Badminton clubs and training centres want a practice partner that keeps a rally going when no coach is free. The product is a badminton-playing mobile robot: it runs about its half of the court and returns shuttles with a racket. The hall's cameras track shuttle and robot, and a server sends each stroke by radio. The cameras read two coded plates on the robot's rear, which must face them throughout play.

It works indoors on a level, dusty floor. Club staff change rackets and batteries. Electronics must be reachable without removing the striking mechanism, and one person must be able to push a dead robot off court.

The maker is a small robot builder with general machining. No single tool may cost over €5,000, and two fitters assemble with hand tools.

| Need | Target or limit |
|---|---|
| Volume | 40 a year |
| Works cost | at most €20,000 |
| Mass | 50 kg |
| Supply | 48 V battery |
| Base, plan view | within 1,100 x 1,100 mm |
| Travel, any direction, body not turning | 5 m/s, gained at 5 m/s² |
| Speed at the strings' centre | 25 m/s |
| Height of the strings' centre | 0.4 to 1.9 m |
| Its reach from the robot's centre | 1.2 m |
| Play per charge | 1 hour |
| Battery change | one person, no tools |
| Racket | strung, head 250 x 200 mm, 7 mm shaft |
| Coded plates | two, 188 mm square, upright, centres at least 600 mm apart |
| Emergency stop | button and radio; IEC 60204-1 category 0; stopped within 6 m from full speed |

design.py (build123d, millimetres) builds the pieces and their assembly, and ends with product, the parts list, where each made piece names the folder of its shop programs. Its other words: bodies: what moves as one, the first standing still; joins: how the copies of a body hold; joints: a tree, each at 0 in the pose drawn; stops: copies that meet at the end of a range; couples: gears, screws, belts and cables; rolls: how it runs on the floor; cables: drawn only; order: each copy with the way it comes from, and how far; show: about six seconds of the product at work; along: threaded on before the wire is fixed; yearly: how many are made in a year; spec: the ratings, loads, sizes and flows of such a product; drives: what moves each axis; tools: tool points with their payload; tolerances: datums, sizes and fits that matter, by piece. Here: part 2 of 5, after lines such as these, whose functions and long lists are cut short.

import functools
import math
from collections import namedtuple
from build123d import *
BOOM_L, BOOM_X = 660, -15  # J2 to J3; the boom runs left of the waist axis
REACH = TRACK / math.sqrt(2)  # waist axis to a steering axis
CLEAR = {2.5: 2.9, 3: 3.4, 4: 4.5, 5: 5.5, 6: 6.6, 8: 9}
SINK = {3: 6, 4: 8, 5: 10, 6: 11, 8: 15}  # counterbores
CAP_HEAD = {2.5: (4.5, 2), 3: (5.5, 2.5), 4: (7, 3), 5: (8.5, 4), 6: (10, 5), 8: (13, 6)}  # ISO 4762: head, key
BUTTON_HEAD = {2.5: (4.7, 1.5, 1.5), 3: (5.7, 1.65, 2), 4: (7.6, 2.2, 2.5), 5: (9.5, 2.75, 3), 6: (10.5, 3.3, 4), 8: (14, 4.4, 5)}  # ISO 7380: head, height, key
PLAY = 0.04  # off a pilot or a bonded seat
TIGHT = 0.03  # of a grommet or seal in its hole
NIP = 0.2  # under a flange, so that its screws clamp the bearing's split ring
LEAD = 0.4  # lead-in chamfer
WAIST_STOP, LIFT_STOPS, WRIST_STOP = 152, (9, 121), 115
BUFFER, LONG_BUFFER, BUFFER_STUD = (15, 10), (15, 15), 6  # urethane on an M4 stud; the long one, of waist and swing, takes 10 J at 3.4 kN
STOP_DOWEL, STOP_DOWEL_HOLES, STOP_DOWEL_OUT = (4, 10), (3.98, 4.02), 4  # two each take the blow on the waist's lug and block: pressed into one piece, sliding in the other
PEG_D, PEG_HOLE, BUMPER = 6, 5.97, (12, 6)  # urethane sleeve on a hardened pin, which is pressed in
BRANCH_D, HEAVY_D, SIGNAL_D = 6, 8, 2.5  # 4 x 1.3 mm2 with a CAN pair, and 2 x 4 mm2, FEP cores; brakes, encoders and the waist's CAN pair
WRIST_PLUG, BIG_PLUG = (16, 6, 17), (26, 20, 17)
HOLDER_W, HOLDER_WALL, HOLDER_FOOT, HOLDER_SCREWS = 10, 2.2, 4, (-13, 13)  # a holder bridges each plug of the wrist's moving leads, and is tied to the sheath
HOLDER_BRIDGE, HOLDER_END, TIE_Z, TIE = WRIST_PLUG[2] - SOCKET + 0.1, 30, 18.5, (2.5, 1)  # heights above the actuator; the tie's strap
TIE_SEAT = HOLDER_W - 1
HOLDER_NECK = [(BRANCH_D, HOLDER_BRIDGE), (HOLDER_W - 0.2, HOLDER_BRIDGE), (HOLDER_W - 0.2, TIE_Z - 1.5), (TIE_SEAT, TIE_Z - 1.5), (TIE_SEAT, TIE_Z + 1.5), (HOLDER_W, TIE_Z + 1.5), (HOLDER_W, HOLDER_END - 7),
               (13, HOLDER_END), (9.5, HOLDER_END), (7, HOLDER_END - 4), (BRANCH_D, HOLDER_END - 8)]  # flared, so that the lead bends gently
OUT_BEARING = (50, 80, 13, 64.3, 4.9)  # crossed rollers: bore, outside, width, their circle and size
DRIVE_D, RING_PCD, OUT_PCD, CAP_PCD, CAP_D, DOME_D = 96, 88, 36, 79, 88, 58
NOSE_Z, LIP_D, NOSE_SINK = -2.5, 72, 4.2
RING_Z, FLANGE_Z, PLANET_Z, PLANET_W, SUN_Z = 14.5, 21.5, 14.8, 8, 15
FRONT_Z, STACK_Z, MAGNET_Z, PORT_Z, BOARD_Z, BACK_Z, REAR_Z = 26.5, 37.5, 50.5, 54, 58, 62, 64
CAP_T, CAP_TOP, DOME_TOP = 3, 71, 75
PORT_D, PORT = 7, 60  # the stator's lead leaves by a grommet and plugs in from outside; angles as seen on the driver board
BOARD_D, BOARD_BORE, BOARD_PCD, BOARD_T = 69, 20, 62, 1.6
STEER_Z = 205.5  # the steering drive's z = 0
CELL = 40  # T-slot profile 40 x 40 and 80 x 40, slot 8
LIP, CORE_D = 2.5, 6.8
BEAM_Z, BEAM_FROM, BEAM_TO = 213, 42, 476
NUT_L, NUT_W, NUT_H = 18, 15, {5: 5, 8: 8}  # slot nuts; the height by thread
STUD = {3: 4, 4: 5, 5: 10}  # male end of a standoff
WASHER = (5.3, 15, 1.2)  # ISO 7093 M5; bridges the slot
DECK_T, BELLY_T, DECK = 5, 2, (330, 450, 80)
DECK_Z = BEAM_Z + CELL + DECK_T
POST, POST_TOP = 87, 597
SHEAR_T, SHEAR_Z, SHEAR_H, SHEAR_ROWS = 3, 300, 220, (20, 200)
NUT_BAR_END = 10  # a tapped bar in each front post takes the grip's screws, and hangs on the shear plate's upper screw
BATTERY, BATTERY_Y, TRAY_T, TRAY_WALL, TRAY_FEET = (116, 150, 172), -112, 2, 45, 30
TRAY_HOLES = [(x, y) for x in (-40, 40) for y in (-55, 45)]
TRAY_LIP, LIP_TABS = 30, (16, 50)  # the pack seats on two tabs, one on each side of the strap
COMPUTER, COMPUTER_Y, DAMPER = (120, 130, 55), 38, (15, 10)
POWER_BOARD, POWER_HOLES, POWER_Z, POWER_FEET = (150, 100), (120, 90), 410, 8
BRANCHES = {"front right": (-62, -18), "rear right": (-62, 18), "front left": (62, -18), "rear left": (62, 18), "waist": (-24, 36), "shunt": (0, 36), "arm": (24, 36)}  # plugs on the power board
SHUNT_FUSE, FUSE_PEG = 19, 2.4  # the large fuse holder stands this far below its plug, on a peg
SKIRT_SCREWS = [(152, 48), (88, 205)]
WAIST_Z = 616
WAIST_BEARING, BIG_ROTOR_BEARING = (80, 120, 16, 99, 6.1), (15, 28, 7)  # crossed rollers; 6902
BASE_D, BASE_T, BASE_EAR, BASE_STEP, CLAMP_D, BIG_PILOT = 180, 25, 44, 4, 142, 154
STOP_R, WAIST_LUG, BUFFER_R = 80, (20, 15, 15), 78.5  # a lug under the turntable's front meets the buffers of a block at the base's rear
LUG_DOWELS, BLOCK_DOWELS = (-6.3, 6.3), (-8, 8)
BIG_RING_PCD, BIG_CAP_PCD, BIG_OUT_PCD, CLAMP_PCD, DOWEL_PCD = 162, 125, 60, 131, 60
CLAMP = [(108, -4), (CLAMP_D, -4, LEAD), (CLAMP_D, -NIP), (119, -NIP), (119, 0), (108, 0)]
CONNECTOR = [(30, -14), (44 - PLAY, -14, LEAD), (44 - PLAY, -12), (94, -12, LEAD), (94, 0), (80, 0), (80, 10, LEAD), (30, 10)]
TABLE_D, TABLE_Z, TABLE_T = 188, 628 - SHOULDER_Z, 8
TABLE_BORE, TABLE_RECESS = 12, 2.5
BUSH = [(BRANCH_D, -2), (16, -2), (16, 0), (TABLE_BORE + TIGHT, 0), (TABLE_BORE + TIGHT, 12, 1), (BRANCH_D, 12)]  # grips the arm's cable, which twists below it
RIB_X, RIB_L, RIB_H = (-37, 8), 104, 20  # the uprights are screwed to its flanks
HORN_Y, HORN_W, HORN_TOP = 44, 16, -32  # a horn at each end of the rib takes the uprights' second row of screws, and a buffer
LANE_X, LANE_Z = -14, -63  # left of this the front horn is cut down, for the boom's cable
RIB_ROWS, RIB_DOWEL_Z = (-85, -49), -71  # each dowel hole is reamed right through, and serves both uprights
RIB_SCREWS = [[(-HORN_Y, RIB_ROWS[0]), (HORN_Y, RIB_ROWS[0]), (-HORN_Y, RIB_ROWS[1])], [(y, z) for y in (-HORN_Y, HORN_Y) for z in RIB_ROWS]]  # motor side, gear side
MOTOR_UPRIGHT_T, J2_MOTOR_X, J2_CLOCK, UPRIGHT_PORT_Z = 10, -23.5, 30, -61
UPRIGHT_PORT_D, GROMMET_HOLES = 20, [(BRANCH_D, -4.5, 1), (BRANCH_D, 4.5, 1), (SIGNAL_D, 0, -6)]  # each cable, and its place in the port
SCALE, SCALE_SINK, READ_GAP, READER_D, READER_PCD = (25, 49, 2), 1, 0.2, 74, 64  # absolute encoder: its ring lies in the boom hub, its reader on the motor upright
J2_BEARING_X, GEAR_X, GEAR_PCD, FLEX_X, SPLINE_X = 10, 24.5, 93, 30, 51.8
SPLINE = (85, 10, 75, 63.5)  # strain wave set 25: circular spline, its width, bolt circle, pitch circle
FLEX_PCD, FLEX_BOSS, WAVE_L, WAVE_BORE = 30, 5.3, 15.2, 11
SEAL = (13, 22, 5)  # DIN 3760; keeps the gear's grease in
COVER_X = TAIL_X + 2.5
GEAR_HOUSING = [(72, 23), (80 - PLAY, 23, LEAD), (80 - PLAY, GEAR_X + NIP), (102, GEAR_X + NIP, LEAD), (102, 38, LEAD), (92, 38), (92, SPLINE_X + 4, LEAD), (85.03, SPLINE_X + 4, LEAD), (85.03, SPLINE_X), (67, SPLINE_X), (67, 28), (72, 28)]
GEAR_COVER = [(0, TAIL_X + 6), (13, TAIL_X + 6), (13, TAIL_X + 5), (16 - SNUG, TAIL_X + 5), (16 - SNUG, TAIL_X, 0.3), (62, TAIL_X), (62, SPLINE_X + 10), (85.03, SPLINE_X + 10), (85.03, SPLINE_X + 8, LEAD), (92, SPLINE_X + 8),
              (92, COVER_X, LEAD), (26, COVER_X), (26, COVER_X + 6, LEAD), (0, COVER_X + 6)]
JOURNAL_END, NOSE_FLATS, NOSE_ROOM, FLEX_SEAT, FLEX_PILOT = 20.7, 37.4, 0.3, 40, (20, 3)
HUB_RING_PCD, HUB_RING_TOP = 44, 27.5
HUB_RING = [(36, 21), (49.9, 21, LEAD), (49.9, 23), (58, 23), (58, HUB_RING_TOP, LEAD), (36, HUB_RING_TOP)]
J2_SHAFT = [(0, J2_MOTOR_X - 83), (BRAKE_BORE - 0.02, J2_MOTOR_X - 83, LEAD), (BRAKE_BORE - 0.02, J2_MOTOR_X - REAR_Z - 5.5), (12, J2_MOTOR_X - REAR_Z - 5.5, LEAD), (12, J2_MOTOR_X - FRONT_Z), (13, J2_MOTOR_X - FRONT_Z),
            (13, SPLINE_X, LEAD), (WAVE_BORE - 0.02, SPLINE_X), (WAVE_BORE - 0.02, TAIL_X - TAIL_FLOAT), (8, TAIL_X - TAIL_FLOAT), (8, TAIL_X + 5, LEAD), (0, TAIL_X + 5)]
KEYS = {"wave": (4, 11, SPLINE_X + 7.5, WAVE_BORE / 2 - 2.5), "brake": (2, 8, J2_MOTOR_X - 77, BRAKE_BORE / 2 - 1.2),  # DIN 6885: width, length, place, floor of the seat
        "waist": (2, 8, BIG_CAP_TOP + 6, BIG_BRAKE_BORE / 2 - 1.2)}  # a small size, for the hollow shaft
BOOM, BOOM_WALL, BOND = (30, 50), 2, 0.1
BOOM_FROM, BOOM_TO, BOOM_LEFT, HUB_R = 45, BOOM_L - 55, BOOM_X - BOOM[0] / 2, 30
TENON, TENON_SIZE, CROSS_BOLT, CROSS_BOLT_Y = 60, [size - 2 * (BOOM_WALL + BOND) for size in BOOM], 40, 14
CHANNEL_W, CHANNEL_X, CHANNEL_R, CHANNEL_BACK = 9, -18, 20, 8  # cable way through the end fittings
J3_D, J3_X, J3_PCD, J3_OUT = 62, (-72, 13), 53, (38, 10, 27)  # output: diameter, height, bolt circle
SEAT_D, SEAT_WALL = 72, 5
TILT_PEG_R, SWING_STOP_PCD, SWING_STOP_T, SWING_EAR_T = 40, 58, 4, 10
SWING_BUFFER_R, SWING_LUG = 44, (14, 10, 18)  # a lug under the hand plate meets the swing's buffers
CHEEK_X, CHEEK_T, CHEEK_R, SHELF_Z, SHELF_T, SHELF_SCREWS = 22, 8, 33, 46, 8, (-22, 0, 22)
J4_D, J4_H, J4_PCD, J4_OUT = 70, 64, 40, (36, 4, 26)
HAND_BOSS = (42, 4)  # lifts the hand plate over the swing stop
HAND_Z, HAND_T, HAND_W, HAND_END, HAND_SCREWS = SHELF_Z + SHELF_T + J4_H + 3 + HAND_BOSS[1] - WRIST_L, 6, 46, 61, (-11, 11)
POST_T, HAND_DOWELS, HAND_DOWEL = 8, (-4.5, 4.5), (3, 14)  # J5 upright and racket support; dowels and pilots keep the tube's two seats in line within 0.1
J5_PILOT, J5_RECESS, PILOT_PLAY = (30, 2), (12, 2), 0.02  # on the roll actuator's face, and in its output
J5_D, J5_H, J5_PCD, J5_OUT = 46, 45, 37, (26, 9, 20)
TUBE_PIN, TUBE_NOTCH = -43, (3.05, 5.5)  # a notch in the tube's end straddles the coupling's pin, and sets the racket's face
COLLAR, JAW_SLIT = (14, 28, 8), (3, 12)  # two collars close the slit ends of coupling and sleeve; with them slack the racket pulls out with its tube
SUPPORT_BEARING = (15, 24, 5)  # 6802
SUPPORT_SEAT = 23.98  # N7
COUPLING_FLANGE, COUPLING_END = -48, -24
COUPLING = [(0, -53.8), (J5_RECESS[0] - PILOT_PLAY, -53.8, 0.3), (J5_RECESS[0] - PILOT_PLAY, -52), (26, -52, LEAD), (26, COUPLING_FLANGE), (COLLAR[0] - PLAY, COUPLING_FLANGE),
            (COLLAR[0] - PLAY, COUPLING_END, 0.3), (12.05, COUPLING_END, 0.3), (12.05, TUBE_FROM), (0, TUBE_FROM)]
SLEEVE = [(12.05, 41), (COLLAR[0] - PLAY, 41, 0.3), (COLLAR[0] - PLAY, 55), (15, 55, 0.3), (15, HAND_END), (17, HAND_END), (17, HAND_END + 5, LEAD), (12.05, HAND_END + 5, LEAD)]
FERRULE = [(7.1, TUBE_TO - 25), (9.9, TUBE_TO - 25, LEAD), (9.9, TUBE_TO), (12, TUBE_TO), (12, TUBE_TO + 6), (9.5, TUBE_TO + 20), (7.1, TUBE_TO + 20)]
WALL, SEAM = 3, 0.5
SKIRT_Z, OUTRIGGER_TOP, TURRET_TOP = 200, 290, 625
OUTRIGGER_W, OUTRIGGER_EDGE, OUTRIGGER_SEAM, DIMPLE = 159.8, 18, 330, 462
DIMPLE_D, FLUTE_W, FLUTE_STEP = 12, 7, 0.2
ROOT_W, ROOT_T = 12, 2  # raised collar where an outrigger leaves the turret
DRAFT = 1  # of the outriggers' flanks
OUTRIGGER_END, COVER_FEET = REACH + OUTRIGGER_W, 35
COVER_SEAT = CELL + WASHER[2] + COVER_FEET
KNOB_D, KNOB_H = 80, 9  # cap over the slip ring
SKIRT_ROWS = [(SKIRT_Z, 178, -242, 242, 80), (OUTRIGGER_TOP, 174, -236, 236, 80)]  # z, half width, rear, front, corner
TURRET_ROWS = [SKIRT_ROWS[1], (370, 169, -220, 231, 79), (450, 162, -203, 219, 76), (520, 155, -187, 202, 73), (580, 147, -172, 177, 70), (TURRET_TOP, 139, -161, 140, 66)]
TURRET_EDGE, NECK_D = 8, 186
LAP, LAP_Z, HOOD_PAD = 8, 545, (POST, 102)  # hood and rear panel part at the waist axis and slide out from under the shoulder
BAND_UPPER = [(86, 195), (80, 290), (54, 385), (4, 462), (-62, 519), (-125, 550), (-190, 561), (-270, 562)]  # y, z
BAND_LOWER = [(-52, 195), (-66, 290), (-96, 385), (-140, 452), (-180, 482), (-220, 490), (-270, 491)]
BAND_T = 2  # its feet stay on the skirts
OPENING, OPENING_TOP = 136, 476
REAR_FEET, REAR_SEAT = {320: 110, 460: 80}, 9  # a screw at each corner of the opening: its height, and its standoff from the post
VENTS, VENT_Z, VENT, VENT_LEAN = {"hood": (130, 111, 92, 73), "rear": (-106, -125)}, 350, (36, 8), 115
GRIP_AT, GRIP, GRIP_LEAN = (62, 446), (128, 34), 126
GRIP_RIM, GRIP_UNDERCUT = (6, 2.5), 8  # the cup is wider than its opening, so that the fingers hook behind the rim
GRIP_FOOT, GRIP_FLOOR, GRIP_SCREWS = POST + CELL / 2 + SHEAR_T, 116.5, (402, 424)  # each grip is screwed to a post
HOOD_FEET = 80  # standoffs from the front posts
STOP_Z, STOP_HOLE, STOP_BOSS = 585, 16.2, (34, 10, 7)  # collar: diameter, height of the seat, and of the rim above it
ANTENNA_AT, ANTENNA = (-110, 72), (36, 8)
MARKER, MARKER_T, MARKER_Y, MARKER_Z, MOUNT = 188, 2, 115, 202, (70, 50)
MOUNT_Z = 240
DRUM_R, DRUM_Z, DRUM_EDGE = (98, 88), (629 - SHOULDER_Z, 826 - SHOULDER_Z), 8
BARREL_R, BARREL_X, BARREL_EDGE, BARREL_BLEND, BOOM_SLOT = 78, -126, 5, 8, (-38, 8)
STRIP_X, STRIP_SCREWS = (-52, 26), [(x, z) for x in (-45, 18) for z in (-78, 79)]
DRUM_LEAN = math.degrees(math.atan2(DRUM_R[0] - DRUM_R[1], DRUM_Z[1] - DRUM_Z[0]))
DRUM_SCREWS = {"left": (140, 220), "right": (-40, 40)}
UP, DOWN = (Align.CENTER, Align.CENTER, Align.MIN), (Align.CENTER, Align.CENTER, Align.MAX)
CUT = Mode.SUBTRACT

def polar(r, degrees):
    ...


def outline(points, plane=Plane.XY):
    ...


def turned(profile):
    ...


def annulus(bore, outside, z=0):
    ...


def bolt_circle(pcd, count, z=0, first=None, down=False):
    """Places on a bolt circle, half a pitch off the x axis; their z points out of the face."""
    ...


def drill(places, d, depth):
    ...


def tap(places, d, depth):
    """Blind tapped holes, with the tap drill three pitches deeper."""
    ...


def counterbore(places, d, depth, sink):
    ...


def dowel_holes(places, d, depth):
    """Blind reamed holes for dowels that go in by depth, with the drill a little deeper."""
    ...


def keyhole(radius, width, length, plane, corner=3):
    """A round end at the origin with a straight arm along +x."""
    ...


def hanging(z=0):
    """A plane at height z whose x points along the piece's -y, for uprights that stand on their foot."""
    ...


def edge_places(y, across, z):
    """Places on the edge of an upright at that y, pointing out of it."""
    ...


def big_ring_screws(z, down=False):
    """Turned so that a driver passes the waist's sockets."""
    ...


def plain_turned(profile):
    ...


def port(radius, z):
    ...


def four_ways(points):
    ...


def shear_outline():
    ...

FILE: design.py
def make_nut_bar():
    """z is the height above the floor."""
    holes = (*GRIP_SCREWS, SHEAR_Z + SHEAR_ROWS[1])
    with BuildPart() as bar:
        with Locations((0, 0, holes[0] - NUT_BAR_END)):
            Box(NUT_W, NUT_H[5], holes[-1] - holes[0] + 2 * NUT_BAR_END, align=UP)
        drill([Pos(0, NUT_H[5] / 2, z) * Rot(-90, 0, 0) for z in holes], 5, NUT_H[5])  # tapped through
    return bar.part


def make_board_plate():
    with BuildPart() as plate:
        extrude(shear_outline(), amount=SHEAR_T)
        drill([Pos(x / 2, y / 2 + POWER_Z - SHEAR_Z, SHEAR_T) for x, y in four_ways([POWER_HOLES])], 3, SHEAR_T)  # tapped through
    return plate.part


def make_power_board():
    with BuildPart() as board:
        with BuildSketch():
            Rectangle(*POWER_BOARD)
            with GridLocations(*POWER_HOLES, 2, 2):
                Circle(1.6, mode=CUT)
        extrude(amount=BOARD_T)
        drill([Pos(*BRANCHES["shunt"], BOARD_T) * Pos(0, -SHUNT_FUSE)], FUSE_PEG, BOARD_T)
    return board.part


TRAY_W = BATTERY[0] + 2 * TRAY_T + 5


def make_battery_tray():
    front = BATTERY[1] / 2
    with BuildPart() as tray:
        with BuildSketch(Plane.XZ.offset(front)) as section:
            Rectangle(TRAY_W, TRAY_WALL, align=(Align.CENTER, Align.MIN))
            with Locations((0, TRAY_T)):
                Rectangle(TRAY_W - 2 * TRAY_T, TRAY_WALL, align=(Align.CENTER, Align.MIN), mode=CUT)
            fillet(section.vertices().group_by(Axis.Y)[1], TRAY_T)
            fillet(section.vertices().group_by(Axis.Y)[0], 2 * TRAY_T)
        extrude(amount=TRAY_T - BATTERY[1])
        with BuildSketch(Plane.YZ.offset(-LIP_TABS[1]), Plane.YZ.offset(LIP_TABS[0])) as lip:
            Polygon((front - 3 * TRAY_T, 0), (front + TRAY_T, 0), (front + TRAY_T, TRAY_LIP), (front, TRAY_LIP), (front, TRAY_T), (front - 3 * TRAY_T, TRAY_T), align=None)
            fillet(lip.vertices().sort_by_distance((front, TRAY_T))[0], TRAY_T)
            fillet(lip.vertices().sort_by_distance((front + TRAY_T, 0))[0], 2 * TRAY_T)
        extrude(amount=LIP_TABS[1] - LIP_TABS[0])
        drill([Pos(x, y, TRAY_T) for x, y in TRAY_HOLES], CLEAR[4], TRAY_T)
    return tray.part


# ================================================================ waist
def arm_base(stock=0):
    """stock is left on the diameters of the bearing's seat and the ring gear's pilot, which are bored on the lathe."""
    foot = WAIST_Z - POST_TOP
    with BuildPart() as base:
        with BuildSketch(Plane.XY.offset(BASE_STEP)) as plan:
            Circle(BASE_D / 2)
            for angle in (45, 135):
                SlotCenterToCenter(2 * POST * math.sqrt(2), BASE_EAR, rotation=angle)
            fillet([v for v in plan.vertices() if abs(math.hypot(v.X, v.Y) - BASE_D / 2) < 0.01 and min(abs(v.X), abs(v.Y)) > 1], 10)
        extrude(amount=foot - BASE_STEP)
        with Locations((0, 0, BASE_T)):
            Cylinder(BASE_D / 2, BASE_T - BASE_STEP, align=DOWN)
        Cylinder(CLAMP_D / 2, BASE_STEP, align=UP)
        drill([Rot(180, 0, 0)], WAIST_BEARING[1] - stock, WAIST_BEARING[2])
        drill([Pos(0, 0, BASE_T)], 108, BASE_T)
        drill([Pos(0, 0, BASE_T)], BIG_PILOT - stock, BASE_T - foot - 1)
        if not stock:
            chamfer([edge for z, d in ((0, WAIST_BEARING[1]), (BASE_T, BIG_PILOT)) for edge in base.edges().filter_by(GeomType.CIRCLE) if abs(edge.radius - d / 2) + abs(edge.arc_center.Z - z) < 0.01], LEAD)
        drill([Pos(x, y, foot) for x, y in four_ways([(POST, POST)])], CLEAR[8], foot)
        tap(bolt_circle(CLAMP_PCD, 8, down=True), 4, 10)
        tap([Pos(0, STOP_R, BASE_STEP) * Rot(180, 0, 0)], 5, 11.5)
        dowel_holes([Pos(x, STOP_R, BASE_STEP) * Rot(180, 0, 0) for x in BLOCK_DOWELS], STOP_DOWEL_HOLES[0], STOP_DOWEL[1] - STOP_DOWEL_OUT)
        tap(big_ring_screws(BASE_T), 4, 10)
    return base.part


def make_arm_base():
    return arm_base()


def waist_buffers():
    """On the stop block's two faces, each square to the lug as it arrives."""
    return [Rot(0, 0, side * WAIST_STOP) * Pos(-side * (WAIST_LUG[0] / 2 + LONG_BUFFER[1]), BUFFER_R, LONG_BUFFER[0] / 2 + 0.5) * Rot(0, 90 * side, 0) for side in (-1, 1)]


def make_waist_stop():
    with BuildPart() as block:
        with Locations((0, -STOP_R - 0.5, 0)):
            Box(3 * WAIST_LUG[0], WAIST_LUG[1], WAIST_LUG[2], align=UP)
        with Locations(*waist_buffers()):
            Box(40, 40, 20, align=UP, mode=CUT)
        counterbore([Pos(0, -STOP_R, WAIST_LUG[2])], 5, WAIST_LUG[2], 5)
        dowel_holes([Pos(x, -STOP_R, 0) * Rot(180, 0, 0) for x in BLOCK_DOWELS], STOP_DOWEL_HOLES[1], STOP_DOWEL_OUT)
        tap(waist_buffers(), 4, BUFFER_STUD + 0.5)
    return block.part


def make_waist_lug():
    with BuildPart() as lug:
        Box(*WAIST_LUG, align=DOWN)
        drill([Location()], 5, WAIST_LUG[2])  # tapped through
        dowel_holes([Pos(x, 0, 0) for x in LUG_DOWELS], STOP_DOWEL_HOLES[1], STOP_DOWEL_OUT)
    return lug.part


def make_clamp_ring():
    with BuildPart() as ring:
        revolve(turned(CLAMP), Axis.Z)
        drill(bolt_circle(CLAMP_PCD, 8), CLEAR[4], 4)
    return ring.part


def make_connector():
    with BuildPart() as connector:
        revolve(turned(CONNECTOR), Axis.Z)
        drill(bolt_circle(BIG_OUT_PCD, 6, 10), CLEAR[6], 24)
        drill(bolt_circle(DOWEL_PCD, 1, -12, 0, down=True), 5, 22)  # reamed, for the dowel
    return connector.part


def make_turntable():
    top = TABLE_Z + TABLE_T
    with BuildPart() as table:
        with Locations((0, 0, TABLE_Z)):
            Cylinder(TABLE_D / 2, TABLE_T, align=UP)
        with Locations((sum(RIB_X) / 2, 0, top)):
            Box(RIB_X[1] - RIB_X[0], RIB_L, RIB_H, align=UP)
            with Locations((0, -HORN_Y), (0, HORN_Y)):
                Box(RIB_X[1] - RIB_X[0], HORN_W, HORN_TOP - top, align=UP)
        with Locations((LANE_X, HORN_Y, LANE_Z)):
            Box(RIB_L, HORN_W, -LANE_Z, align=(Align.MAX, Align.CENTER, Align.MIN), mode=CUT)
        drill([Pos(0, 0, TABLE_Z) * Rot(180, 0, 0)], 44, TABLE_RECESS)  # takes the connector's pilot
        drill([Pos(0, 0, top + RIB_H)], TABLE_BORE, TABLE_T + RIB_H)  # cable
        drill(bolt_circle(BIG_OUT_PCD, 6, top + RIB_H), CLEAR[6], TABLE_T + RIB_H)
        drill(bolt_circle(BIG_OUT_PCD, 6, top + RIB_H), SINK[6], RIB_H + 3.5)
        drill(bolt_circle(DOWEL_PCD, 1, top, 0), 5, TABLE_T)  # reamed, for the dowel
        tap(rib_places(0), 6, 16.5)
        tap(rib_places(1), 6, 16.5)
        drill([Pos(RIB_X[1], y, RIB_DOWEL_Z) * Rot(0, 90, 0) for y in (-HORN_Y, HORN_Y)], 5, RIB_X[1] - RIB_X[0])  # reamed
        tap(shoulder_buffers(), 4, BUFFER_STUD + 1)
        drill([Pos(0, STOP_R, top)], CLEAR[5], TABLE_T)
        drill([Pos(x, STOP_R, top) for x in LUG_DOWELS], STOP_DOWEL_HOLES[0], TABLE_T)  # reamed
        tap(drum_places(TABLE_D / 2, "left") + drum_places(TABLE_D / 2, "right"), 3, 8)
    return table.part


def rib_places(side, out=0):
    way = 2 * side - 1
    return [Pos(RIB_X[side] + way * out, y, z) * Rot(0, 90 * way, 0) for y, z in RIB_SCREWS[side]]


def shoulder_buffers():
    return [Pos(LANE_X + BUFFER[0] / 2, y, HORN_TOP) for y in (-HORN_Y, HORN_Y)]


def drum_places(radius, side):
    return [Rot(0, 0, angle) * Pos(radius, 0, TABLE_Z + TABLE_T / 2) * Rot(0, 90, 0) for angle in DRUM_SCREWS[side]]


# ================================================================ shoulder and boom; these lie with z along the J2 axis, y up and x to the front
def upright_holes(side, z, thick):
    drill([Pos(x, y, z) for x, y in RIB_SCREWS[side]], CLEAR[6], thick)
    drill([Pos(x, RIB_DOWEL_Z, z) for x in (-HORN_Y, HORN_Y)], 5, thick)  # reamed with the seat, for the dowels


def reader_screws(z):
    return [Pos(*polar(READER_PCD / 2, angle), z) for angle in (210, 330)]


def make_motor_upright():
    back = RIB_X[0] - MOTOR_UPRIGHT_T
    with BuildPart() as upright:
        extrude(keyhole(RIB_L / 2, RIB_L, -TABLE_Z - TABLE_T - 0.5, hanging(back)), amount=MOTOR_UPRIGHT_T)
        drill([Pos(0, 0, back) * Rot(180, 0, 0)], DRIVE_D + 0.05, J2_MOTOR_X - FLANGE_Z - back)  # pilots the motor
        drill([Pos(0, 0, RIB_X[0])], SCALE[0] + 1, MOTOR_UPRIGHT_T)
        drill(reader_screws(RIB_X[0]), 3, MOTOR_UPRIGHT_T)  # tapped through
        counterbore(bolt_circle(RING_PCD, 6, RIB_X[0], 0), 3, MOTOR_UPRIGHT_T, 3.2)
        upright_holes(0, RIB_X[0], MOTOR_UPRIGHT_T)
        drill([Pos(0, UPRIGHT_PORT_Z, RIB_X[0])], UPRIGHT_PORT_D, MOTOR_UPRIGHT_T)  # cables
    return upright.part


def make_gear_upright():
    thick = GEAR_X - RIB_X[1]
    with BuildPart() as upright:
        extrude(keyhole(RIB_L / 2, RIB_L, -TABLE_Z - TABLE_T - 0.5, hanging(RIB_X[1])), amount=thick)
        drill([Pos(0, 0, GEAR_X)], OUT_BEARING[1], GEAR_X - J2_BEARING_X)
        drill([Pos(0, 0, GEAR_X)], LIP_D, thick)
        counterbore(bolt_circle(GEAR_PCD, 6, RIB_X[1], down=True), 4, thick, 4.5)
        upright_holes(1, GEAR_X, thick)
    return upright.part


def make_gear_housing():
    with BuildPart() as housing:
        revolve(turned(GEAR_HOUSING), Axis.Z)
        tap(bolt_circle(GEAR_PCD, 6, GEAR_X + NIP, down=True), 4, 9.5)
        tap(bolt_circle(SPLINE[2], 12, SPLINE_X), 4, 9)
    return housing.part


def make_gear_cover():
    with BuildPart() as cover:
        revolve(turned(GEAR_COVER), Axis.Z)
        drill(bolt_circle(SPLINE[2], 12, COVER_X), CLEAR[4], 10)
    return cover.part


def make_hub_clamp_ring():
    with BuildPart() as ring:
        revolve(turned(HUB_RING), Axis.Z)
        with BuildSketch() as bore:
            RegularPolygon(NOSE_FLATS / 2 + NOSE_ROOM, 8, major_radius=False, rotation=22.5)
            fillet(bore.vertices(), 3.2)
        extrude(amount=HUB_RING_TOP, mode=CUT)
        drill(bolt_circle(HUB_RING_PCD, 8, HUB_RING_TOP, 0), CLEAR[3], HUB_RING_TOP)
    return ring.part


def key_sketch(name):
    width, length, at, floor = KEYS[name]
    with BuildSketch(Plane((floor, 0, at), x_dir=(0, 0, 1), z_dir=(1, 0, 0))) as sketch:
        SlotOverall(length, width)
    return sketch.sketch


def make_shoulder_shaft():
    with BuildPart() as shaft:
        revolve(turned(J2_SHAFT), Axis.Z)
        for name in ("wave", "brake"):
            extrude(key_sketch(name), amount=5, mode=CUT)
    return shaft.part


def tenon(way, neck):
    """Tenon of a boom fitting whose neck points along way, with the cable's channel and the cross bolt's hole."""
    bend = way * (neck - CHANNEL_BACK)
    with BuildSketch(Plane.XY.offset(BOOM_X)) as plan:
        with Locations((way * (neck + TENON / 2), 0)):
            Rectangle(TENON, TENON_SIZE[1])
        chamfer(plan.vertices().group_by(Axis.X)[-1 if way > 0 else 0], 1.5)
    extrude(plan.sketch, amount=TENON_SIZE[0] / 2, both=True)
    with BuildSketch(Plane.XY.offset(BOOM_LEFT)) as channel:
        with BuildLine():
            Line((way * (neck + TENON + 5), 0), (bend + way * CHANNEL_R, 0))
            RadiusArc((bend + way * CHANNEL_R, 0), (bend, -CHANNEL_R), -way * CHANNEL_R)
            Line((bend, -CHANNEL_R), (bend, -BOOM[1]))
        trace(line_width=CHANNEL_W)
    extrude(channel.sketch, amount=CHANNEL_X - BOOM_LEFT, dir=(0, 0, 1), mode=CUT)
    drill([Pos(way * (neck + CROSS_BOLT), CROSS_BOLT_Y, 0)], 4, BOOM[0])  # tapped through


def hub_lugs():
    """Two lugs, each of which lies flat on its buffer at one end of the boom's range."""
    face, tip = HORN_TOP + BUFFER[1], HORN_Y + HORN_W / 2
    at = lambda lift, *points: [tuple(Vector(p).rotate(Axis.Z, -lift))[:2] for p in points]
    neck = [(BOOM_FROM - 4, side * TENON_SIZE[1] / 2) for side in (-1, 1)]
    with BuildSketch(Plane.XY.offset(LANE_X)) as sketch:
        Circle(HUB_R)
        Rectangle(BOOM_FROM, TENON_SIZE[1], align=(Align.MIN, Align.CENTER))
        Polygon(*at(LIFT_STOPS[0], (0, face), (tip - 6, face)), *neck, *at(LIFT_STOPS[1], (-tip, face + 10), (-tip, face), (0, face)), align=None)
        fillet([v for v in sketch.vertices() if abs(math.hypot(v.X, v.Y) - HUB_R) < 0.01], 8)
        fillet([sketch.vertices().sort_by_distance((*corner, 0))[0] for corner in neck], 3.2)
    return sketch.sketch


def make_boom_hub():
    end = FLEX_X + FLEX_PILOT[1]
    with BuildPart() as hub:
        extrude(keyhole(HUB_R, TENON_SIZE[1], BOOM_FROM, Plane.XY.offset(BOOM_LEFT), corner=0), amount=BOOM[0])
        revolve(turned([(0, BOOM_LEFT), (2 * HUB_R, BOOM_LEFT), (2 * HUB_R, J2_BEARING_X), (OUT_BEARING[0], J2_BEARING_X), (OUT_BEARING[0], JOURNAL_END, LEAD),
                        (FLEX_PILOT[0] - PLAY, JOURNAL_END), (FLEX_PILOT[0] - PLAY, end, 0.3), (0, end)]), Axis.Z)
        with BuildSketch(Plane.XY.offset(JOURNAL_END)):  # the nose; its flats clear the clamp ring's screws
            RegularPolygon(NOSE_FLATS / 2, 8, major_radius=False, rotation=22.5)
            Circle(FLEX_SEAT / 2, mode=Mode.INTERSECT)
        extrude(amount=FLEX_X - JOURNAL_END)
        extrude(hub_lugs(), amount=-LANE_X)
        tenon(1, BOOM_FROM)
        drill([Pos(0, 0, end)], 16, end - BOOM_LEFT)
        drill([Pos(0, 0, BOOM_LEFT) * Rot(180, 0, 0)], SCALE[1] + 0.05, SCALE_SINK)
        drill([Pos(0, 0, BOOM_LEFT + SCALE_SINK) * Rot(180, 0, 0)], *SEAL[1:])
        tap(bolt_circle(FLEX_PCD, 8, FLEX_X), 6, 16.5)
        tap(bolt_circle(HUB_RING_PCD, 8, JOURNAL_END, 0), 3, 10.5)
    return hub.part


def make_wrist_seat():
    front = J3_X[1] + SEAT_WALL
    with BuildPart() as seat:
        extrude(keyhole(SEAT_D / 2, TENON_SIZE[1], BOOM_L - BOOM_TO, Plane((0, 0, BOOM_LEFT), x_dir=(-1, 0, 0), z_dir=(0, 0, 1)), corner=0), amount=BOOM[0])
        with BuildSketch(Plane.XY.offset(BOOM_LEFT)) as barrel:
            Circle(SEAT_D / 2)
            with Locations((-TILT_PEG_R, 0)):
                Circle(PEG_D + 2)  # boss of the stop peg
            fillet([v for v in barrel.vertices() if abs(v.Y) > 1], 8)
        extrude(amount=front - BOOM_LEFT)
        drill([Pos(-TILT_PEG_R, 0, front)], PEG_HOLE, 12.5)  # reamed
        drill([Pos(-TILT_PEG_R, 0, front)], PEG_D - 0.25, 13.6)
        tenon(-1, BOOM_L - BOOM_TO)
        drill([Pos(0, 0, J3_X[1])], J3_D + 0.1, J3_X[1] - BOOM_LEFT)
        drill([Pos(0, 0, front)], J3_OUT[0] + 4, SEAT_WALL)
        drill(bolt_circle(J3_PCD, 6, front), CLEAR[3], SEAT_WALL)
    return seat.part


# ================================================================ wrist
def make_wrist_cheek():
    with BuildPart() as cheek:
        with BuildSketch(Plane.XY.offset(CHEEK_X)) as plan:  # an ear on each side meets the stop peg
            Circle(CHEEK_R)
            ear = [tuple(Vector(r, BUMPER[0] / 2).rotate(Axis.Z, WRIST_STOP - 90))[:2] for r in (CHEEK_R / 2, TILT_PEG_R + 5)] + [(CHEEK_R, SHELF_Z)]
            Polygon(*ear, *[(-x, y) for x, y in ear[::-1]], align=None)
            fillet([v for v in plan.vertices() if abs(math.hypot(v.X, v.Y) - CHEEK_R) < 0.01 and v.Y > 1], 5.5)
        extrude(amount=CHEEK_T)
        drill([Pos(0, 0, CHEEK_X) * Rot(180, 0, 0)], J3_OUT[0] + 0.05, 1)
        drill([Pos(0, 0, CHEEK_X + CHEEK_T)], 14, CHEEK_T)
        drill(bolt_circle(J3_OUT[2], 6, CHEEK_X + CHEEK_T), CLEAR[4], CHEEK_T)
        tap(edge_places(SHELF_Z, SHELF_SCREWS, CHEEK_X + CHEEK_T / 2), 4, 11)
    return cheek.part


def make_wrist_shelf():
    with BuildPart() as shelf:
        with BuildSketch(Plane.XY.offset(SHELF_Z)) as plan:
            Circle(J4_D / 2)
            Rectangle(J4_D / 2, J4_D, align=(Align.MIN, Align.CENTER))
            fillet(plan.vertices().group_by(Axis.X)[-1], 5)
        extrude(amount=SHELF_T)
        top = SHELF_Z + SHELF_T
        drill([Pos(0, 0, top)], 26, SHELF_T)
        drill(bolt_circle(J4_PCD, 4, top), CLEAR[4], SHELF_T)
        counterbore([Pos(CHEEK_X + CHEEK_T / 2, y, top) for y in SHELF_SCREWS], 4, SHELF_T, 4.2)
    return shelf.part


HAND_POSTS = (-HAND_END + POST_T / 2, HAND_END - POST_T / 2)


def swing_buffers():
    """On the swing stop's ears, each square to the hand's lug as it arrives."""
    return [Rot(0, 0, side * WRIST_STOP) * Pos(SWING_BUFFER_R, side * (SWING_LUG[1] / 2 + LONG_BUFFER[1]), SWING_STOP_T - LONG_BUFFER[0] / 2) * Rot(90 * side, 0, 0) for side in (-1, 1)]


def make_swing_stop():
    """A ring on the swing actuator's face, with a yoke behind it whose two ears hold the buffers."""
    face, inner, outer = SWING_LUG[1] / 2 + LONG_BUFFER[1], SWING_BUFFER_R - LONG_BUFFER[0] / 2, SWING_BUFFER_R + LONG_BUFFER[0] / 2
    ear = [tuple(Vector(p).rotate(Axis.Z, WRIST_STOP))[:2] for p in ((face, face), (outer, face), (outer, face + SWING_EAR_T), (inner, face + SWING_EAR_T))]
    with BuildSketch() as yoke:
        Polygon(*ear, *[(x, -y) for x, y in ear[::-1]], align=None)
        fillet([yoke.vertices().sort_by_distance((ear[3][0], side * ear[3][1], 0))[0] for side in (-1, 1)], 5.5)
    with BuildPart() as stop:
        with BuildSketch() as plan:
            add(yoke.sketch)
            Circle(J4_D / 2)
            fillet([v for v in plan.vertices() if abs(math.hypot(v.X, v.Y) - J4_D / 2) < 0.01 and v.X < 0], 5.5)
        extrude(amount=SWING_STOP_T)
        extrude(yoke.sketch, amount=LONG_BUFFER[0] - SWING_STOP_T, dir=(0, 0, -1))
        drill([Location()], J4_D + 0.6, LONG_BUFFER[0])
        drill([Pos(0, 0, SWING_STOP_T)], HAND_BOSS[0] + 3, SWING_STOP_T)
        drill(bolt_circle(SWING_STOP_PCD, 6, SWING_STOP_T), CLEAR[4], SWING_STOP_T)
        tap(swing_buffers(), 4, BUFFER_STUD + 0.5)
    return stop.part


def make_hand_plate():
    top, foot = HAND_Z + HAND_T, HAND_Z - HAND_BOSS[1]
    with BuildPart() as plate:
        with BuildSketch(Plane.XY.offset(HAND_Z)):
            RectangleRounded(2 * HAND_END + 2, HAND_W, 5)
            with Locations((-36, 0)):
                RectangleRounded(20, 28, 6, mode=CUT)
        extrude(amount=HAND_T)
        with Locations((SWING_BUFFER_R, 0, HAND_Z)):
            Box(*SWING_LUG, align=DOWN)
        with Locations((0, 0, foot)):
            Cylinder(HAND_BOSS[0] / 2, HAND_BOSS[1], align=UP)
        drill([Pos(0, 0, foot) * Rot(180, 0, 0)], J4_OUT[0] + 0.05, 1)
        drill(bolt_circle(J4_OUT[2], 6, top), CLEAR[3], top - foot)
        drill([Pos(x, y, top) for x in HAND_POSTS for y in HAND_DOWELS], HAND_DOWEL[0], HAND_T)  # reamed
        drill([Pos(x, y, top) for x in HAND_POSTS for y in HAND_SCREWS], CLEAR[4], HAND_T)
    return plate.part


def make_roll_upright():
    foot = -HAND_Z - HAND_T
    with BuildPart() as upright:
        extrude(keyhole(J5_D / 2, J5_D, foot, hanging(-HAND_END), corner=0), amount=POST_T)
        drill([Pos(0, 0, POST_T - HAND_END)], J5_PILOT[0] + PILOT_PLAY, POST_T)
        drill(bolt_circle(J5_PCD, 4, POST_T - HAND_END), CLEAR[3], POST_T)
        tap(edge_places(-foot, HAND_SCREWS, HAND_POSTS[0]), 4, 10)
        dowel_holes(edge_places(-foot, HAND_DOWELS, HAND_POSTS[0]), HAND_DOWEL[0], HAND_DOWEL[1] - HAND_T)
    return upright.part


def make_racket_support():
    foot = -HAND_Z - HAND_T
    with BuildPart() as support:
        extrude(keyhole(16, 32, foot, hanging(HAND_END - POST_T), corner=0), amount=POST_T)
        drill([Pos(0, 0, HAND_END)], SUPPORT_SEAT, SUPPORT_BEARING[2])
        drill([Pos(0, 0, HAND_END)], 21, POST_T)
        tap(edge_places(-foot, HAND_SCREWS, HAND_POSTS[1]), 4, 10)
        dowel_holes(edge_places(-foot, HAND_DOWELS, HAND_POSTS[1]), HAND_DOWEL[0], HAND_DOWEL[1] - HAND_T)
    return support.part


def make_coupling():
    with BuildPart() as coupling:
        revolve(turned(COUPLING), Axis.Z)
        drill(bolt_circle(J5_OUT[2], 4, COUPLING_FLANGE), CLEAR[2.5], 4)
        drill([Rot(0, 0, 90) * port(8, TUBE_PIN)], 3, 16)  # reamed, for the cross pin
        with Locations((0, 0, COUPLING_END)):
            Box(COLLAR[1], *JAW_SLIT, align=DOWN, mode=CUT)
    return coupling.part


def make_bearing_sleeve():
    with BuildPart() as sleeve:
        revolve(turned(SLEEVE), Axis.Z)
        with Locations((0, 0, SLEEVE[0][1])):
            Box(COLLAR[1], *JAW_SLIT, align=UP, mode=CUT)
    return sleeve.part


def make_lead_holder():
    """Stands on an actuator, over the plug; it is open on one side, to go on over the lead."""
    span = WRIST_PLUG[0] + 0.4
    with BuildPart() as holder:
        revolve(turned(HOLDER_NECK), Axis.Z)
        split(bisect_by=Plane.XZ)
        Box(2 * HOLDER_SCREWS[1] + 7, HOLDER_W, HOLDER_FOOT, align=UP)
        Box(span + 2 * HOLDER_WALL, HOLDER_W, HOLDER_BRIDGE + 3, align=UP)
        Box(span, HOLDER_W, HOLDER_BRIDGE, align=UP, mode=CUT)
        with BuildSketch():
            with Locations((0, HOLDER_W / 2)):
                SlotCenterToCenter(HOLDER_W, BRANCH_D, rotation=90)
        extrude(amount=HOLDER_BRIDGE + 3, mode=CUT)
        drill([Pos(x, 0, HOLDER_FOOT) for x in HOLDER_SCREWS], CLEAR[2.5], HOLDER_FOOT)
    return holder.part

def make_ferrule():
    return plain_turned(FERRULE)


# ================================================================ covers
def section_of(row, inset):
    z, half, rear, front, corner = row
    with BuildSketch(Plane.XY.offset(z)) as sketch:
        with Locations((0, (rear + front) / 2)):
            RectangleRounded(2 * (half - inset), front - rear - 2 * inset, corner - inset)
    return sketch.sketch


@functools.cache
def turret_body(inset=0):
    with BuildPart() as body:
        loft([section_of(row, inset) for row in TURRET_ROWS])
        if inset > 0:
            split(bisect_by=Plane.XY.offset(TURRET_TOP - inset), keep=Keep.BOTTOM)
        if inset >= 0:
            fillet(body.faces().sort_by(Axis.Z)[-1].edges(), TURRET_EDGE - inset)
    return body.part


@functools.cache
def skirt_body(inset=0):
    with BuildPart() as body:
        loft([section_of(row, inset) for row in SKIRT_ROWS])
    return body.part


@functools.cache
def outrigger_body(start, end, inset=0):
    """Along x, with the round end about the steering axis."""
    with BuildPart() as body:
        with BuildSketch(Plane.XY.offset(SKIRT_Z)):
            SlotCenterToCenter(2 * REACH, OUTRIGGER_W - 2 * inset)
        extrude(amount=OUTRIGGER_TOP - SKIRT_Z - inset, taper=DRAFT)
        fillet(body.edges().group_by(Axis.Z)[-1], OUTRIGGER_EDGE - inset)
        with Locations((start, 0, 0)):
            Box(end - start, 2 * OUTRIGGER_W, 2 * OUTRIGGER_TOP, align=(Align.MIN, Align.CENTER, Align.MIN), mode=Mode.INTERSECT)
    return body.part


def side_region(*curves):
    """Seen from the side: the face that these curves, joined end to end, enclose."""
    with BuildSketch(Plane.YZ) as sketch:
        with BuildLine():
            for k, curve in enumerate(curves):
                if len(curve) > 1:
                    Spline(*curve)
                Line(curves[k - 1][-1], curve[0])
        make_face()
    return sketch.sketch


@functools.cache
def stop_place():
    """The stop button's seat on the turret's back, pointing out of it."""
    spot, normal = min(turret_body().find_intersection_points(Axis((0, 0, STOP_Z), (0, 1, 0))), key=lambda hit: hit[0].Y)
    return Plane(spot, x_dir=(1, 0, 0), z_dir=normal).offset(STOP_BOSS[1]).location


def flank_slot(at, size, lean, x, corner):
    with BuildSketch(Plane.YZ.offset(x)) as sketch:
        with Locations(*at):
            RectangleRounded(*size, corner, rotation=lean)
    return sketch.sketch


def hood_places(out):
    return [Pos(x, POST + CELL / 2 + SHEAR_T + HOOD_FEET + out, SHEAR_Z + z) * Rot(-90, 0, 0) for x in (-POST, POST) for z in SHEAR_ROWS]


def rear_places(out):
    return [Pos(x, -POST - CELL / 2 - WASHER[2] - length - out, z) * Rot(90, 0, 0) for x in (-POST, POST) for z, length in REAR_FEET.items()]


def turret_half(side, places, seat, vents):
    """The turret's shell ahead of the waist axis (side 1) or behind it, with its screw bosses, vents and two pads on the arm base."""
    with BuildPart() as half:
        with Locations(*places(0)):
            Cylinder(8.5, 60, align=UP)
        with Locations(*[(x * HOOD_PAD[0], side * HOOD_PAD[1], WAIST_Z - BASE_STEP) for x in (-1, 1)]):
            Cylinder(5, 20, align=UP)
        add(turret_body(1), mode=Mode.INTERSECT)
        add(turret_body() - turret_body(WALL))
        split(bisect_by=Plane((0, side * SEAM / 2, 0), z_dir=(0, side, 0)))
        drill(places(60), 11, 60 - seat)
        drill(places(60), CLEAR[5], 60)
        drill([Pos(0, 0, TURRET_TOP)], NECK_D, 20)
        extrude(flank_slot([(y, VENT_Z) for y in vents], VENT, VENT_LEAN, 0, 3), amount=200, both=True, mode=CUT)
    return half.part


def hood_lap():
    """A tongue under the rear panel's edge."""
    with BuildPart() as lap:
        for inset, start, end in ((WALL - 1, SEAM / 2, LAP), (WALL + 0.4, -LAP, 1)):
            add(turret_body(inset) & Solid.make_box(400, end - start, 100, Plane((-200, start, LAP_Z))))
        add(turret_body(2 * WALL), mode=CUT)
        drill([Pos(0, 0, TURRET_TOP)], NECK_D + 6, 20)
    return lap.part


def grip_rims():
    with BuildPart() as rims:
        extrude(flank_slot([GRIP_AT], [size + 2 * GRIP_RIM[0] for size in GRIP], GRIP_LEAN, 0, 8 + GRIP_RIM[0]), amount=200, both=True)
        add(turret_body(-GRIP_RIM[1]), mode=Mode.INTERSECT)
        add(turret_body(1), mode=CUT)
    return rims.part


def make_hood():
    with BuildPart() as hood:
        add(turret_half(1, hood_places, WALL, VENTS["hood"]))
        add(hood_lap())
        add(grip_rims())
        extrude(flank_slot([GRIP_AT], GRIP, GRIP_LEAN, 0, 8), amount=200, both=True, mode=CUT)
        drill([Pos(*ANTENNA_AT, TURRET_TOP)], 10, 2 * WALL)
    return hood.part


def grip_screws(x, side=1):
    return [Pos(side * x, POST, z) * Rot(0, 90 * side, 0) for z in GRIP_SCREWS]


@functools.cache
def make_right_grip():
    middle = [(GRIP_AT[0] + GRIP_UNDERCUT / 2, GRIP_AT[1] + GRIP_UNDERCUT / 2)]  # most of the undercut lies along the upper edge
    section = lambda more, x: flank_slot(middle, [size + 2 * more for size in GRIP], GRIP_LEAN, x, 8 + more)
    with BuildPart() as cup:
        extrude(section(GRIP_UNDERCUT + WALL + 1, GRIP_FLOOR - WALL), amount=60)
        add(turret_body(WALL + 0.05), mode=Mode.INTERSECT)
        extrude(flank_slot([(POST, sum(GRIP_SCREWS) / 2)], (20, 40), 0, GRIP_FOOT, 9), amount=GRIP_FLOOR - GRIP_FOOT)
        extrude(section(GRIP_UNDERCUT, GRIP_FLOOR), amount=60, mode=CUT)
        drill(grip_screws(GRIP_FLOOR), CLEAR[5], GRIP_FLOOR - GRIP_FOOT)
    return cup.part


def make_left_grip():
    with BuildPart() as cup:
        add(make_right_grip())
        mirror(about=Plane.YZ, mode=Mode.REPLACE)
    return cup.part


def make_rear_panel():
    d, seat, rim = STOP_BOSS
    with BuildPart() as panel:
        add(turret_half(-1, rear_places, REAR_SEAT, VENTS["rear"]))
        with BuildSketch(Plane.XZ.offset(150)):
            with Locations((0, OPENING_TOP)):
                RectangleRounded(OPENING, OPENING_TOP - SKIRT_Z, 12, align=(Align.CENTER, Align.MAX))
        extrude(amount=120, mode=CUT)  # the battery goes in here
        with Locations(stop_place() * Pos(0, 0, rim)):
            Cylinder(d / 2, rim + seat + WALL - 1, align=DOWN)
        drill([stop_place() * Pos(0, 0, rim)], d - 4 * WALL, rim)
        drill([stop_place()], STOP_HOLE, WALL)
        drill([stop_place() * Pos(0, 0, -WALL)], d - 2 * WALL, 2 * seat)
    return panel.part


def make_band():
    with BuildPart() as band:
        add(turret_body(-BAND_T - 0.1))
        add(turret_body(-0.1), mode=CUT)
        extrude(side_region(BAND_UPPER, BAND_LOWER[::-1]).moved(Pos(-200, 0, 0)), amount=400, dir=(1, 0, 0), mode=Mode.INTERSECT)
        for angle in (45, 135):
            add(outrigger_body(100, OUTRIGGER_SEAM, -ROOT_T - 0.5).rotate(Axis.Z, angle), mode=CUT)
    return band.part


@functools.cache
def make_right_band_foot():
    with BuildPart() as band:
        add(skirt_body(-BAND_T - 0.1))
        add(skirt_body(-0.1), mode=CUT)
        split(bisect_by=Plane.XY.offset(OUTRIGGER_TOP - SEAM), keep=Keep.BOTTOM)
        extrude(side_region(BAND_UPPER, BAND_LOWER[::-1]), amount=200, dir=(1, 0, 0), mode=Mode.INTERSECT)
        for angle in (-45, 45):
            add(outrigger_body(100, OUTRIGGER_SEAM, -ROOT_T - 0.5).rotate(Axis.Z, angle), mode=CUT)
    return band.part


def make_left_band_foot():
    with BuildPart() as band:
        add(make_right_band_foot())
        mirror(about=Plane.YZ, mode=Mode.REPLACE)
    return band.part


@functools.cache
def make_right_skirt():
    """Front right and rear left quarter of the turret's foot, with the root of its outrigger."""
    with BuildPart() as skirt:
        add(outrigger_body(100, OUTRIGGER_SEAM, -ROOT_T).rotate(Axis.Z, 45))
        extrude(section_of(SKIRT_ROWS[0], -ROOT_W), amount=OUTRIGGER_TOP, mode=Mode.INTERSECT)
        extrude(section_of(SKIRT_ROWS[1], -SEAM), amount=2 * ROOT_T, mode=CUT)
        add(outrigger_body(100, OUTRIGGER_SEAM).rotate(Axis.Z, 45))
        add(outrigger_body(90, OUTRIGGER_SEAM + 1, WALL).rotate(Axis.Z, 45), mode=CUT)
        add(skirt_body(1), mode=CUT)
        add(skirt_wall())
        add(skirt_collar().rotate(Axis.Z, 45))
        for x, y in SKIRT_SCREWS:  # tabs on the deck
            add(skirt_tab(x, y))
        drill([Pos(x, y, DECK_Z + 4) for x, y in SKIRT_SCREWS], CLEAR[4], 4)
    return skirt.part


def skirt_collar():
    """A lip under the outrigger cover's inner end, and two feet that take a hand's weight to the beam."""
    foot = BEAM_Z + CELL + 0.3
    with BuildPart() as collar:
        add(outrigger_body(OUTRIGGER_SEAM - 12, OUTRIGGER_SEAM, WALL - 1))
        add(outrigger_body(OUTRIGGER_SEAM - 1, OUTRIGGER_SEAM + 8, WALL + 0.4))
        add(outrigger_body(OUTRIGGER_SEAM - 13, OUTRIGGER_SEAM + 9, 2 * WALL), mode=CUT)
        with Locations(*[(OUTRIGGER_SEAM - 6, y, foot) for y in (-32, 32)]):
            Box(6, 12, OUTRIGGER_TOP - WALL - 1 - foot, align=UP)
    return collar.part


def skirt_wall():
    with BuildPart() as wall:
        add(skirt_body())
        add(skirt_body(WALL), mode=CUT)
        add(outrigger_body(90, OUTRIGGER_SEAM, WALL).rotate(Axis.Z, 45), mode=CUT)
        with Locations((SEAM / 2, SEAM / 2, 0)):
            Box(400, 400, 400, align=Align.MIN, mode=Mode.INTERSECT)
    return wall.part


def skirt_tab(x, y):
    flank = x > y
    with BuildPart() as tab:
        with Locations((x + 12 * flank, y + 16 * (not flank), DECK_Z)):
            Box(*((42, 18) if flank else (18, 50)), 4, align=UP)
        add(skirt_body(1), mode=Mode.INTERSECT)
    return tab.part


def make_left_skirt():
    with BuildPart() as skirt:
        add(make_right_skirt())
        mirror(about=Plane.YZ, mode=Mode.REPLACE)
    return skirt.part


def dimples(y):
    return [Pos(DIMPLE, side * y, BEAM_Z + CELL / 2) * Rot(-90 * side, 0, 0) for side in (-1, 1)]


def dimple(side):
    """Screw seat in one flank, with the flute under it."""
    seat = dimples(COVER_SEAT + 2)[side > 0]
    with BuildPart() as recess:
        with Locations(seat):
            Cylinder(DIMPLE_D / 2, 40, align=UP)
            Cylinder(CLEAR[5] / 2, 2.05, align=DOWN)
        with Locations(Pos(DIMPLE, side * (COVER_SEAT + 22 + FLUTE_STEP), BEAM_Z + CELL / 2)):
            Box(FLUTE_W, 40, BEAM_Z + CELL / 2 - SKIRT_Z, align=DOWN)
    return recess.part


def make_outrigger_cover():
    with BuildPart() as cover:
        add(outrigger_body(OUTRIGGER_SEAM + SEAM, OUTRIGGER_END))
        add(outrigger_body(OUTRIGGER_SEAM, OUTRIGGER_END, WALL), mode=CUT)
        for side in (-1, 1):
            add(dimple(side), mode=CUT)
        drill([Pos(REACH, 0, OUTRIGGER_TOP)], KNOB_D - 2 * WALL, WALL)
    return cover.part


def make_steering_knob():
    with BuildPart() as knob:
        Cylinder(KNOB_D / 2, KNOB_H, align=UP)
        fillet(knob.edges().group_by(Axis.Z)[-1], 4)
        Cylinder(KNOB_D / 2 - WALL - 0.15, WALL, align=DOWN)  # spigot
        drill([Pos(0, 0, KNOB_H - 2.5)], KNOB_D - 2 * WALL - 5, KNOB_H + WALL)
        with BuildSketch(Plane.XY.offset(KNOB_H - 1)):  # a skirt that takes a hand's weight to the motor's cap, open to the slip ring's lead
            add(annulus(DOME_D + 6, DOME_D + 12))
            Rectangle(KNOB_D, 36, align=(Align.MAX, Align.CENTER), mode=CUT)
        extrude(amount=STEER_Z + BACK_Z + CAP_T + 0.3 - OUTRIGGER_TOP - KNOB_H + 1)
    return knob.part


def make_marker_mount():
    with BuildPart() as mount:
        with BuildSketch(Plane.XY.offset(MOUNT_Z - MOUNT[1] / 2)):
            with Locations((0, -MARKER_Y + MARKER_T)):
                Rectangle(MOUNT[0], MARKER_Y / 2, align=(Align.CENTER, Align.MIN))
            with Locations(*[(x, -MARKER_Y + 18) for x in (-17, 17)]):
                RectangleRounded(28, 22, 4, mode=CUT)
        extrude(amount=MOUNT[1])
        with BuildSketch(Plane.XY.offset(SKIRT_Z)):  # saddle on the outrigger's round end
            Circle(OUTRIGGER_W / 2 + 0.1)
        extrude(amount=OUTRIGGER_TOP - SKIRT_Z, taper=DRAFT, mode=CUT)
    return mount.part


def make_marker_plate():
    with BuildPart() as plate:
        with BuildSketch():
            RectangleRounded(MARKER, MARKER, 2)
        extrude(amount=MARKER_T)
    return plate.part


def strip_place(x=0, z=0, out=0):
    """On the flat back of the drum, pointing out of it."""
    return Pos(0, -sum(DRUM_R) / 2 + 1, sum(DRUM_Z) / 2) * Rot(90 - DRUM_LEAN, 0, 0) * Pos(x, z, out)


def drum_body(inset):
    with BuildPart() as drum:
        with Locations((0, 0, DRUM_Z[0])):
            Cone(DRUM_R[0] - inset, DRUM_R[1] - inset, DRUM_Z[1] - DRUM_Z[0] - inset, align=UP)
        fillet(drum.edges().group_by(Axis.Z)[-1], DRUM_EDGE - inset)
        if not inset:
            fillet(drum.edges().group_by(Axis.Z)[0], WALL / 2)
    return drum.part


def barrel_body(inset):
    foot = DRUM_Z[0] + 12 + inset
    with BuildPart() as barrel:
        with BuildSketch(Plane.YZ.offset(BARREL_X + inset)):
            Circle(BARREL_R - inset)
            Polygon((inset - 24, foot), (24 - inset, foot), (58 - inset, -50), (inset - 58, -50), align=None)  # keel
            fillet(vertices().filter_by_position(Axis.Y, foot - 1, -1), 12 - inset)
        extrude(amount=BOOM_SLOT[0] - BARREL_X - inset)
        fillet(barrel.faces().sort_by(Axis.X)[0].edges(), BARREL_EDGE - inset)
    return barrel.part


def drum_fittings(side, x0, x1):
    """Post under the rear strip, and screw holes, on one half of the drum."""
    height = DRUM_Z[1] - DRUM_Z[0]
    with Locations(strip_place((x0 + x1) / 2, 3)):
        Box(x1 - x0, height - 16, 16, align=DOWN)
    with Locations(strip_place((x0 + x1) / 2)):
        Box(x1 - x0 + 2, height + 10, 10, align=UP, mode=CUT)
    drill([strip_place(x, z) for x, z in STRIP_SCREWS if x0 < x < x1], 2.3, 10)
    with Locations(*drum_places(DRUM_R[0] - 2, side)):
        Cylinder(3, DRUM_R[0] - 2 - TABLE_D / 2, align=DOWN)
    drill(drum_places(DRUM_R[0] + 1, side), CLEAR[3], 8)
    drill(drum_places(DRUM_R[0] + 1, side), 6.4, 2)


def boom_slot():
    """Open over the top, down the back, and in front to just under the J2 axis."""
    plane = Plane.YZ.offset(BOOM_SLOT[0])
    extrude(outline([(-120, -120), (0, -120), (0, -20), (120, -20), (120, 120), (-120, 120)], plane), amount=BOOM_SLOT[1] - BOOM_SLOT[0], dir=(1, 0, 0), mode=CUT)


def make_motor_cover():
    with BuildPart() as cover:
        add(drum_body(0))
        add(barrel_body(0))
        fillet(cover.edges(Select.NEW), BARREL_BLEND)
        add(drum_body(WALL), mode=CUT)
        add(barrel_body(WALL), mode=CUT)
        split(bisect_by=Plane.YZ, keep=Keep.BOTTOM)
        boom_slot()
        extrude(flank_slot([(y, 0) for y in (-20, 0, 20)], (36, 6), 78, BARREL_X, 2.5), amount=WALL, mode=CUT)
        drum_fittings("left", STRIP_X[0], BOOM_SLOT[0])
    return cover.part


def make_gear_side_cover():
    with BuildPart() as cover:
        add(drum_body(0))
        add(drum_body(WALL), mode=CUT)
        split(bisect_by=Plane.YZ.offset(SEAM), keep=Keep.TOP)
        boom_slot()
        drum_fittings("right", BOOM_SLOT[1], STRIP_X[1])
    return cover.part


def make_rear_strip():
    with BuildPart() as strip:
        with BuildSketch():
            with Locations((sum(STRIP_X) / 2, -6)):
                RectangleRounded(STRIP_X[1] - STRIP_X[0], DRUM_Z[1] - DRUM_Z[0] - 14, 6)
        extrude(amount=WALL)
        drill([Pos(x, z, WALL) for x, z in STRIP_SCREWS], 3.2, WALL)
    return strip.part


# ================================================================ bought parts
def driven_end(key, top, depth):
    with BuildSketch(Plane.XY.offset(top)) as socket:
        RegularPolygon(key / 2, 6, major_radius=False)
    extrude(socket.sketch, amount=-depth, mode=CUT)


def make_cap_screw(d, length):
    head, key = CAP_HEAD[d]
    with BuildPart() as screw:
        revolve(turned([(0, -length), (d, -length, 0.12 * d), (d, 0), (head, 0), (head, d, 0.1 * d), (0, d)]), Axis.Z)
        driven_end(key, d, 0.55 * d)
    return screw.part


def make_button_screw(d, length):
    head, height, key = BUTTON_HEAD[d]
    with BuildPart() as screw:
        revolve(turned([(0, -length), (d, -length, 0.12 * d), (d, 0), (head, 0), (head, 0.15 * height), (0.85 * head, 0.55 * height), (0.55 * head, height), (0, height)]), Axis.Z)
        driven_end(key, height, 0.6 * height)
    return screw.part


def make_tapping_screw():
    with BuildPart() as screw:
        revolve(turned([(0, -9.5), (0.6, -9.5), (2.9, -7.2), (2.9, 0), (5.5, 0), (5.5, 1.4), (3.6, 2.4), (0, 2.4)]), Axis.Z)
        driven_end(1.8, 2.4, 1.2)
    return screw.part


def make_set_screw():
    with BuildPart() as screw:
        Cylinder(2, 6, align=DOWN)
        driven_end(2, 0, 2)
    return screw.part


def make_dowel(d, length):
    return plain_turned([(0, 0), (d, 0, 0.1 * d), (d, length, 0.1 * d), (0, length)])


def make_key(name):
    with BuildPart() as key:
        extrude(key_sketch(name), amount=KEYS[name][0])
    return key.part


def make_slot_nut(d):
    """z = 0 is the profile's face; the slot runs along x."""
    with BuildPart() as nut:
        with Locations((0, 0, -LIP)):
            Box(NUT_L, NUT_W, NUT_H[d], align=DOWN)
            Box(NUT_L, 7.8, LIP - 1, align=UP)
        drill([Location()], d, CELL / 2)
    return nut.part


def make_standoff(d, length):
    with BuildPart() as standoff:
        with BuildSketch():
            RegularPolygon(CAP_HEAD[d][0] / 2, 6, major_radius=False)
        extrude(amount=length)
        Cylinder(d / 2, STUD[d], align=DOWN)
        drill([Pos(0, 0, length)], d, 2 * d)
    return standoff.part


def make_port_grommet():
    return plain_turned([(5, -9), (PORT_D + TIGHT, -9, 0.5), (PORT_D + TIGHT, 0), (10, 0), (10, 1.5), (5, 1.5)])


def make_buffer(size):
    return plain_turned([(0, -BUFFER_STUD), (4, -BUFFER_STUD, LEAD), (4, 0), (size[0], 0), (*size, 1), (0, size[1])])


def make_cable_tie():
    """Drawn tight round the holder's neck and the lead in it."""
    width, thick = TIE
    with BuildPart() as tie:
        with BuildSketch(Plane.XY.offset(TIE_Z)):
            for more, mode in ((thick, Mode.ADD), (0, CUT)):
                with BuildLine(mode=Mode.PRIVATE) as loop:
                    for bulge in (-TIE_SEAT / 2 - more, BRANCH_D / 2 + more):
                        ThreePointArc((-TIE_SEAT / 2 - more, 0), (0, bulge), (TIE_SEAT / 2 + more, 0))
                make_face(loop.edges(), mode=mode)
        extrude(amount=width / 2, both=True)
        with Locations((0, -TIE_SEAT / 2 - thick / 2, TIE_Z)):
            Box(5, 3.6, 4.7, align=(Align.CENTER, Align.MAX, Align.CENTER))  # head
    return tie.part


COLLAR_SCREW = Pos((COLLAR[0] + COLLAR[1]) / 4, 4, COLLAR[2] / 2) * Rot(-90, 0, 0)


def make_clamp_collar():
    bore, outside, width = COLLAR
    with BuildPart() as collar:
        extrude(annulus(bore, outside), amount=width)
        Box(outside, 1.2, width, align=(Align.MIN, Align.CENTER, Align.MIN), mode=CUT)
        counterbore([COLLAR_SCREW * Pos(0, 0, 10)], 3, 14, 10)
        drill([COLLAR_SCREW], 3, outside)
    return collar.part


def make_shaft_seal():
    shaft, seat, width = SEAL
    return plain_turned([(shaft - 0.1, 3.5), (shaft + 2, 0), (seat + TIGHT, 0), (seat + TIGHT, width, LEAD), (seat - 2.4, width), (seat - 2.4, 1.2), (shaft + 3.4, 1.2), (shaft + 2.4, 4.6), (shaft + 1, 4.6)])


def make_cable_bush():
    return plain_turned(BUSH)


def make_cable_grommet():
    with BuildPart() as grommet:
        revolve(turned([(0, -2), (UPRIGHT_PORT_D + 4, -2), (UPRIGHT_PORT_D + 4, 0), (UPRIGHT_PORT_D + TIGHT, 0), (UPRIGHT_PORT_D + TIGHT, 8, 1), (0, 8)]), Axis.Z)
        for d, x, y in GROMMET_HOLES:
            drill([Pos(x, y, 8)], d, 10)
    return grommet.part


def make_damper():
    with BuildPart() as damper:
        Cylinder(DAMPER[0] / 2, DAMPER[1], align=UP)
        Cylinder(2, DECK_T, align=DOWN)
        drill([Pos(0, 0, DAMPER[1])], 4, 7)
    return damper.part


def make_bearing_ring(size, outer):
    bore, outside, width = size
    wall = (outside - bore) / 2
    inside, over = (bore + 1.1 * wall, outside) if outer else (bore, bore + 0.64 * wall)
    return plain_turned([(inside, 0, 0.2), (over, 0, 0.2), (over, width, 0.2), (inside, width, 0.2)])
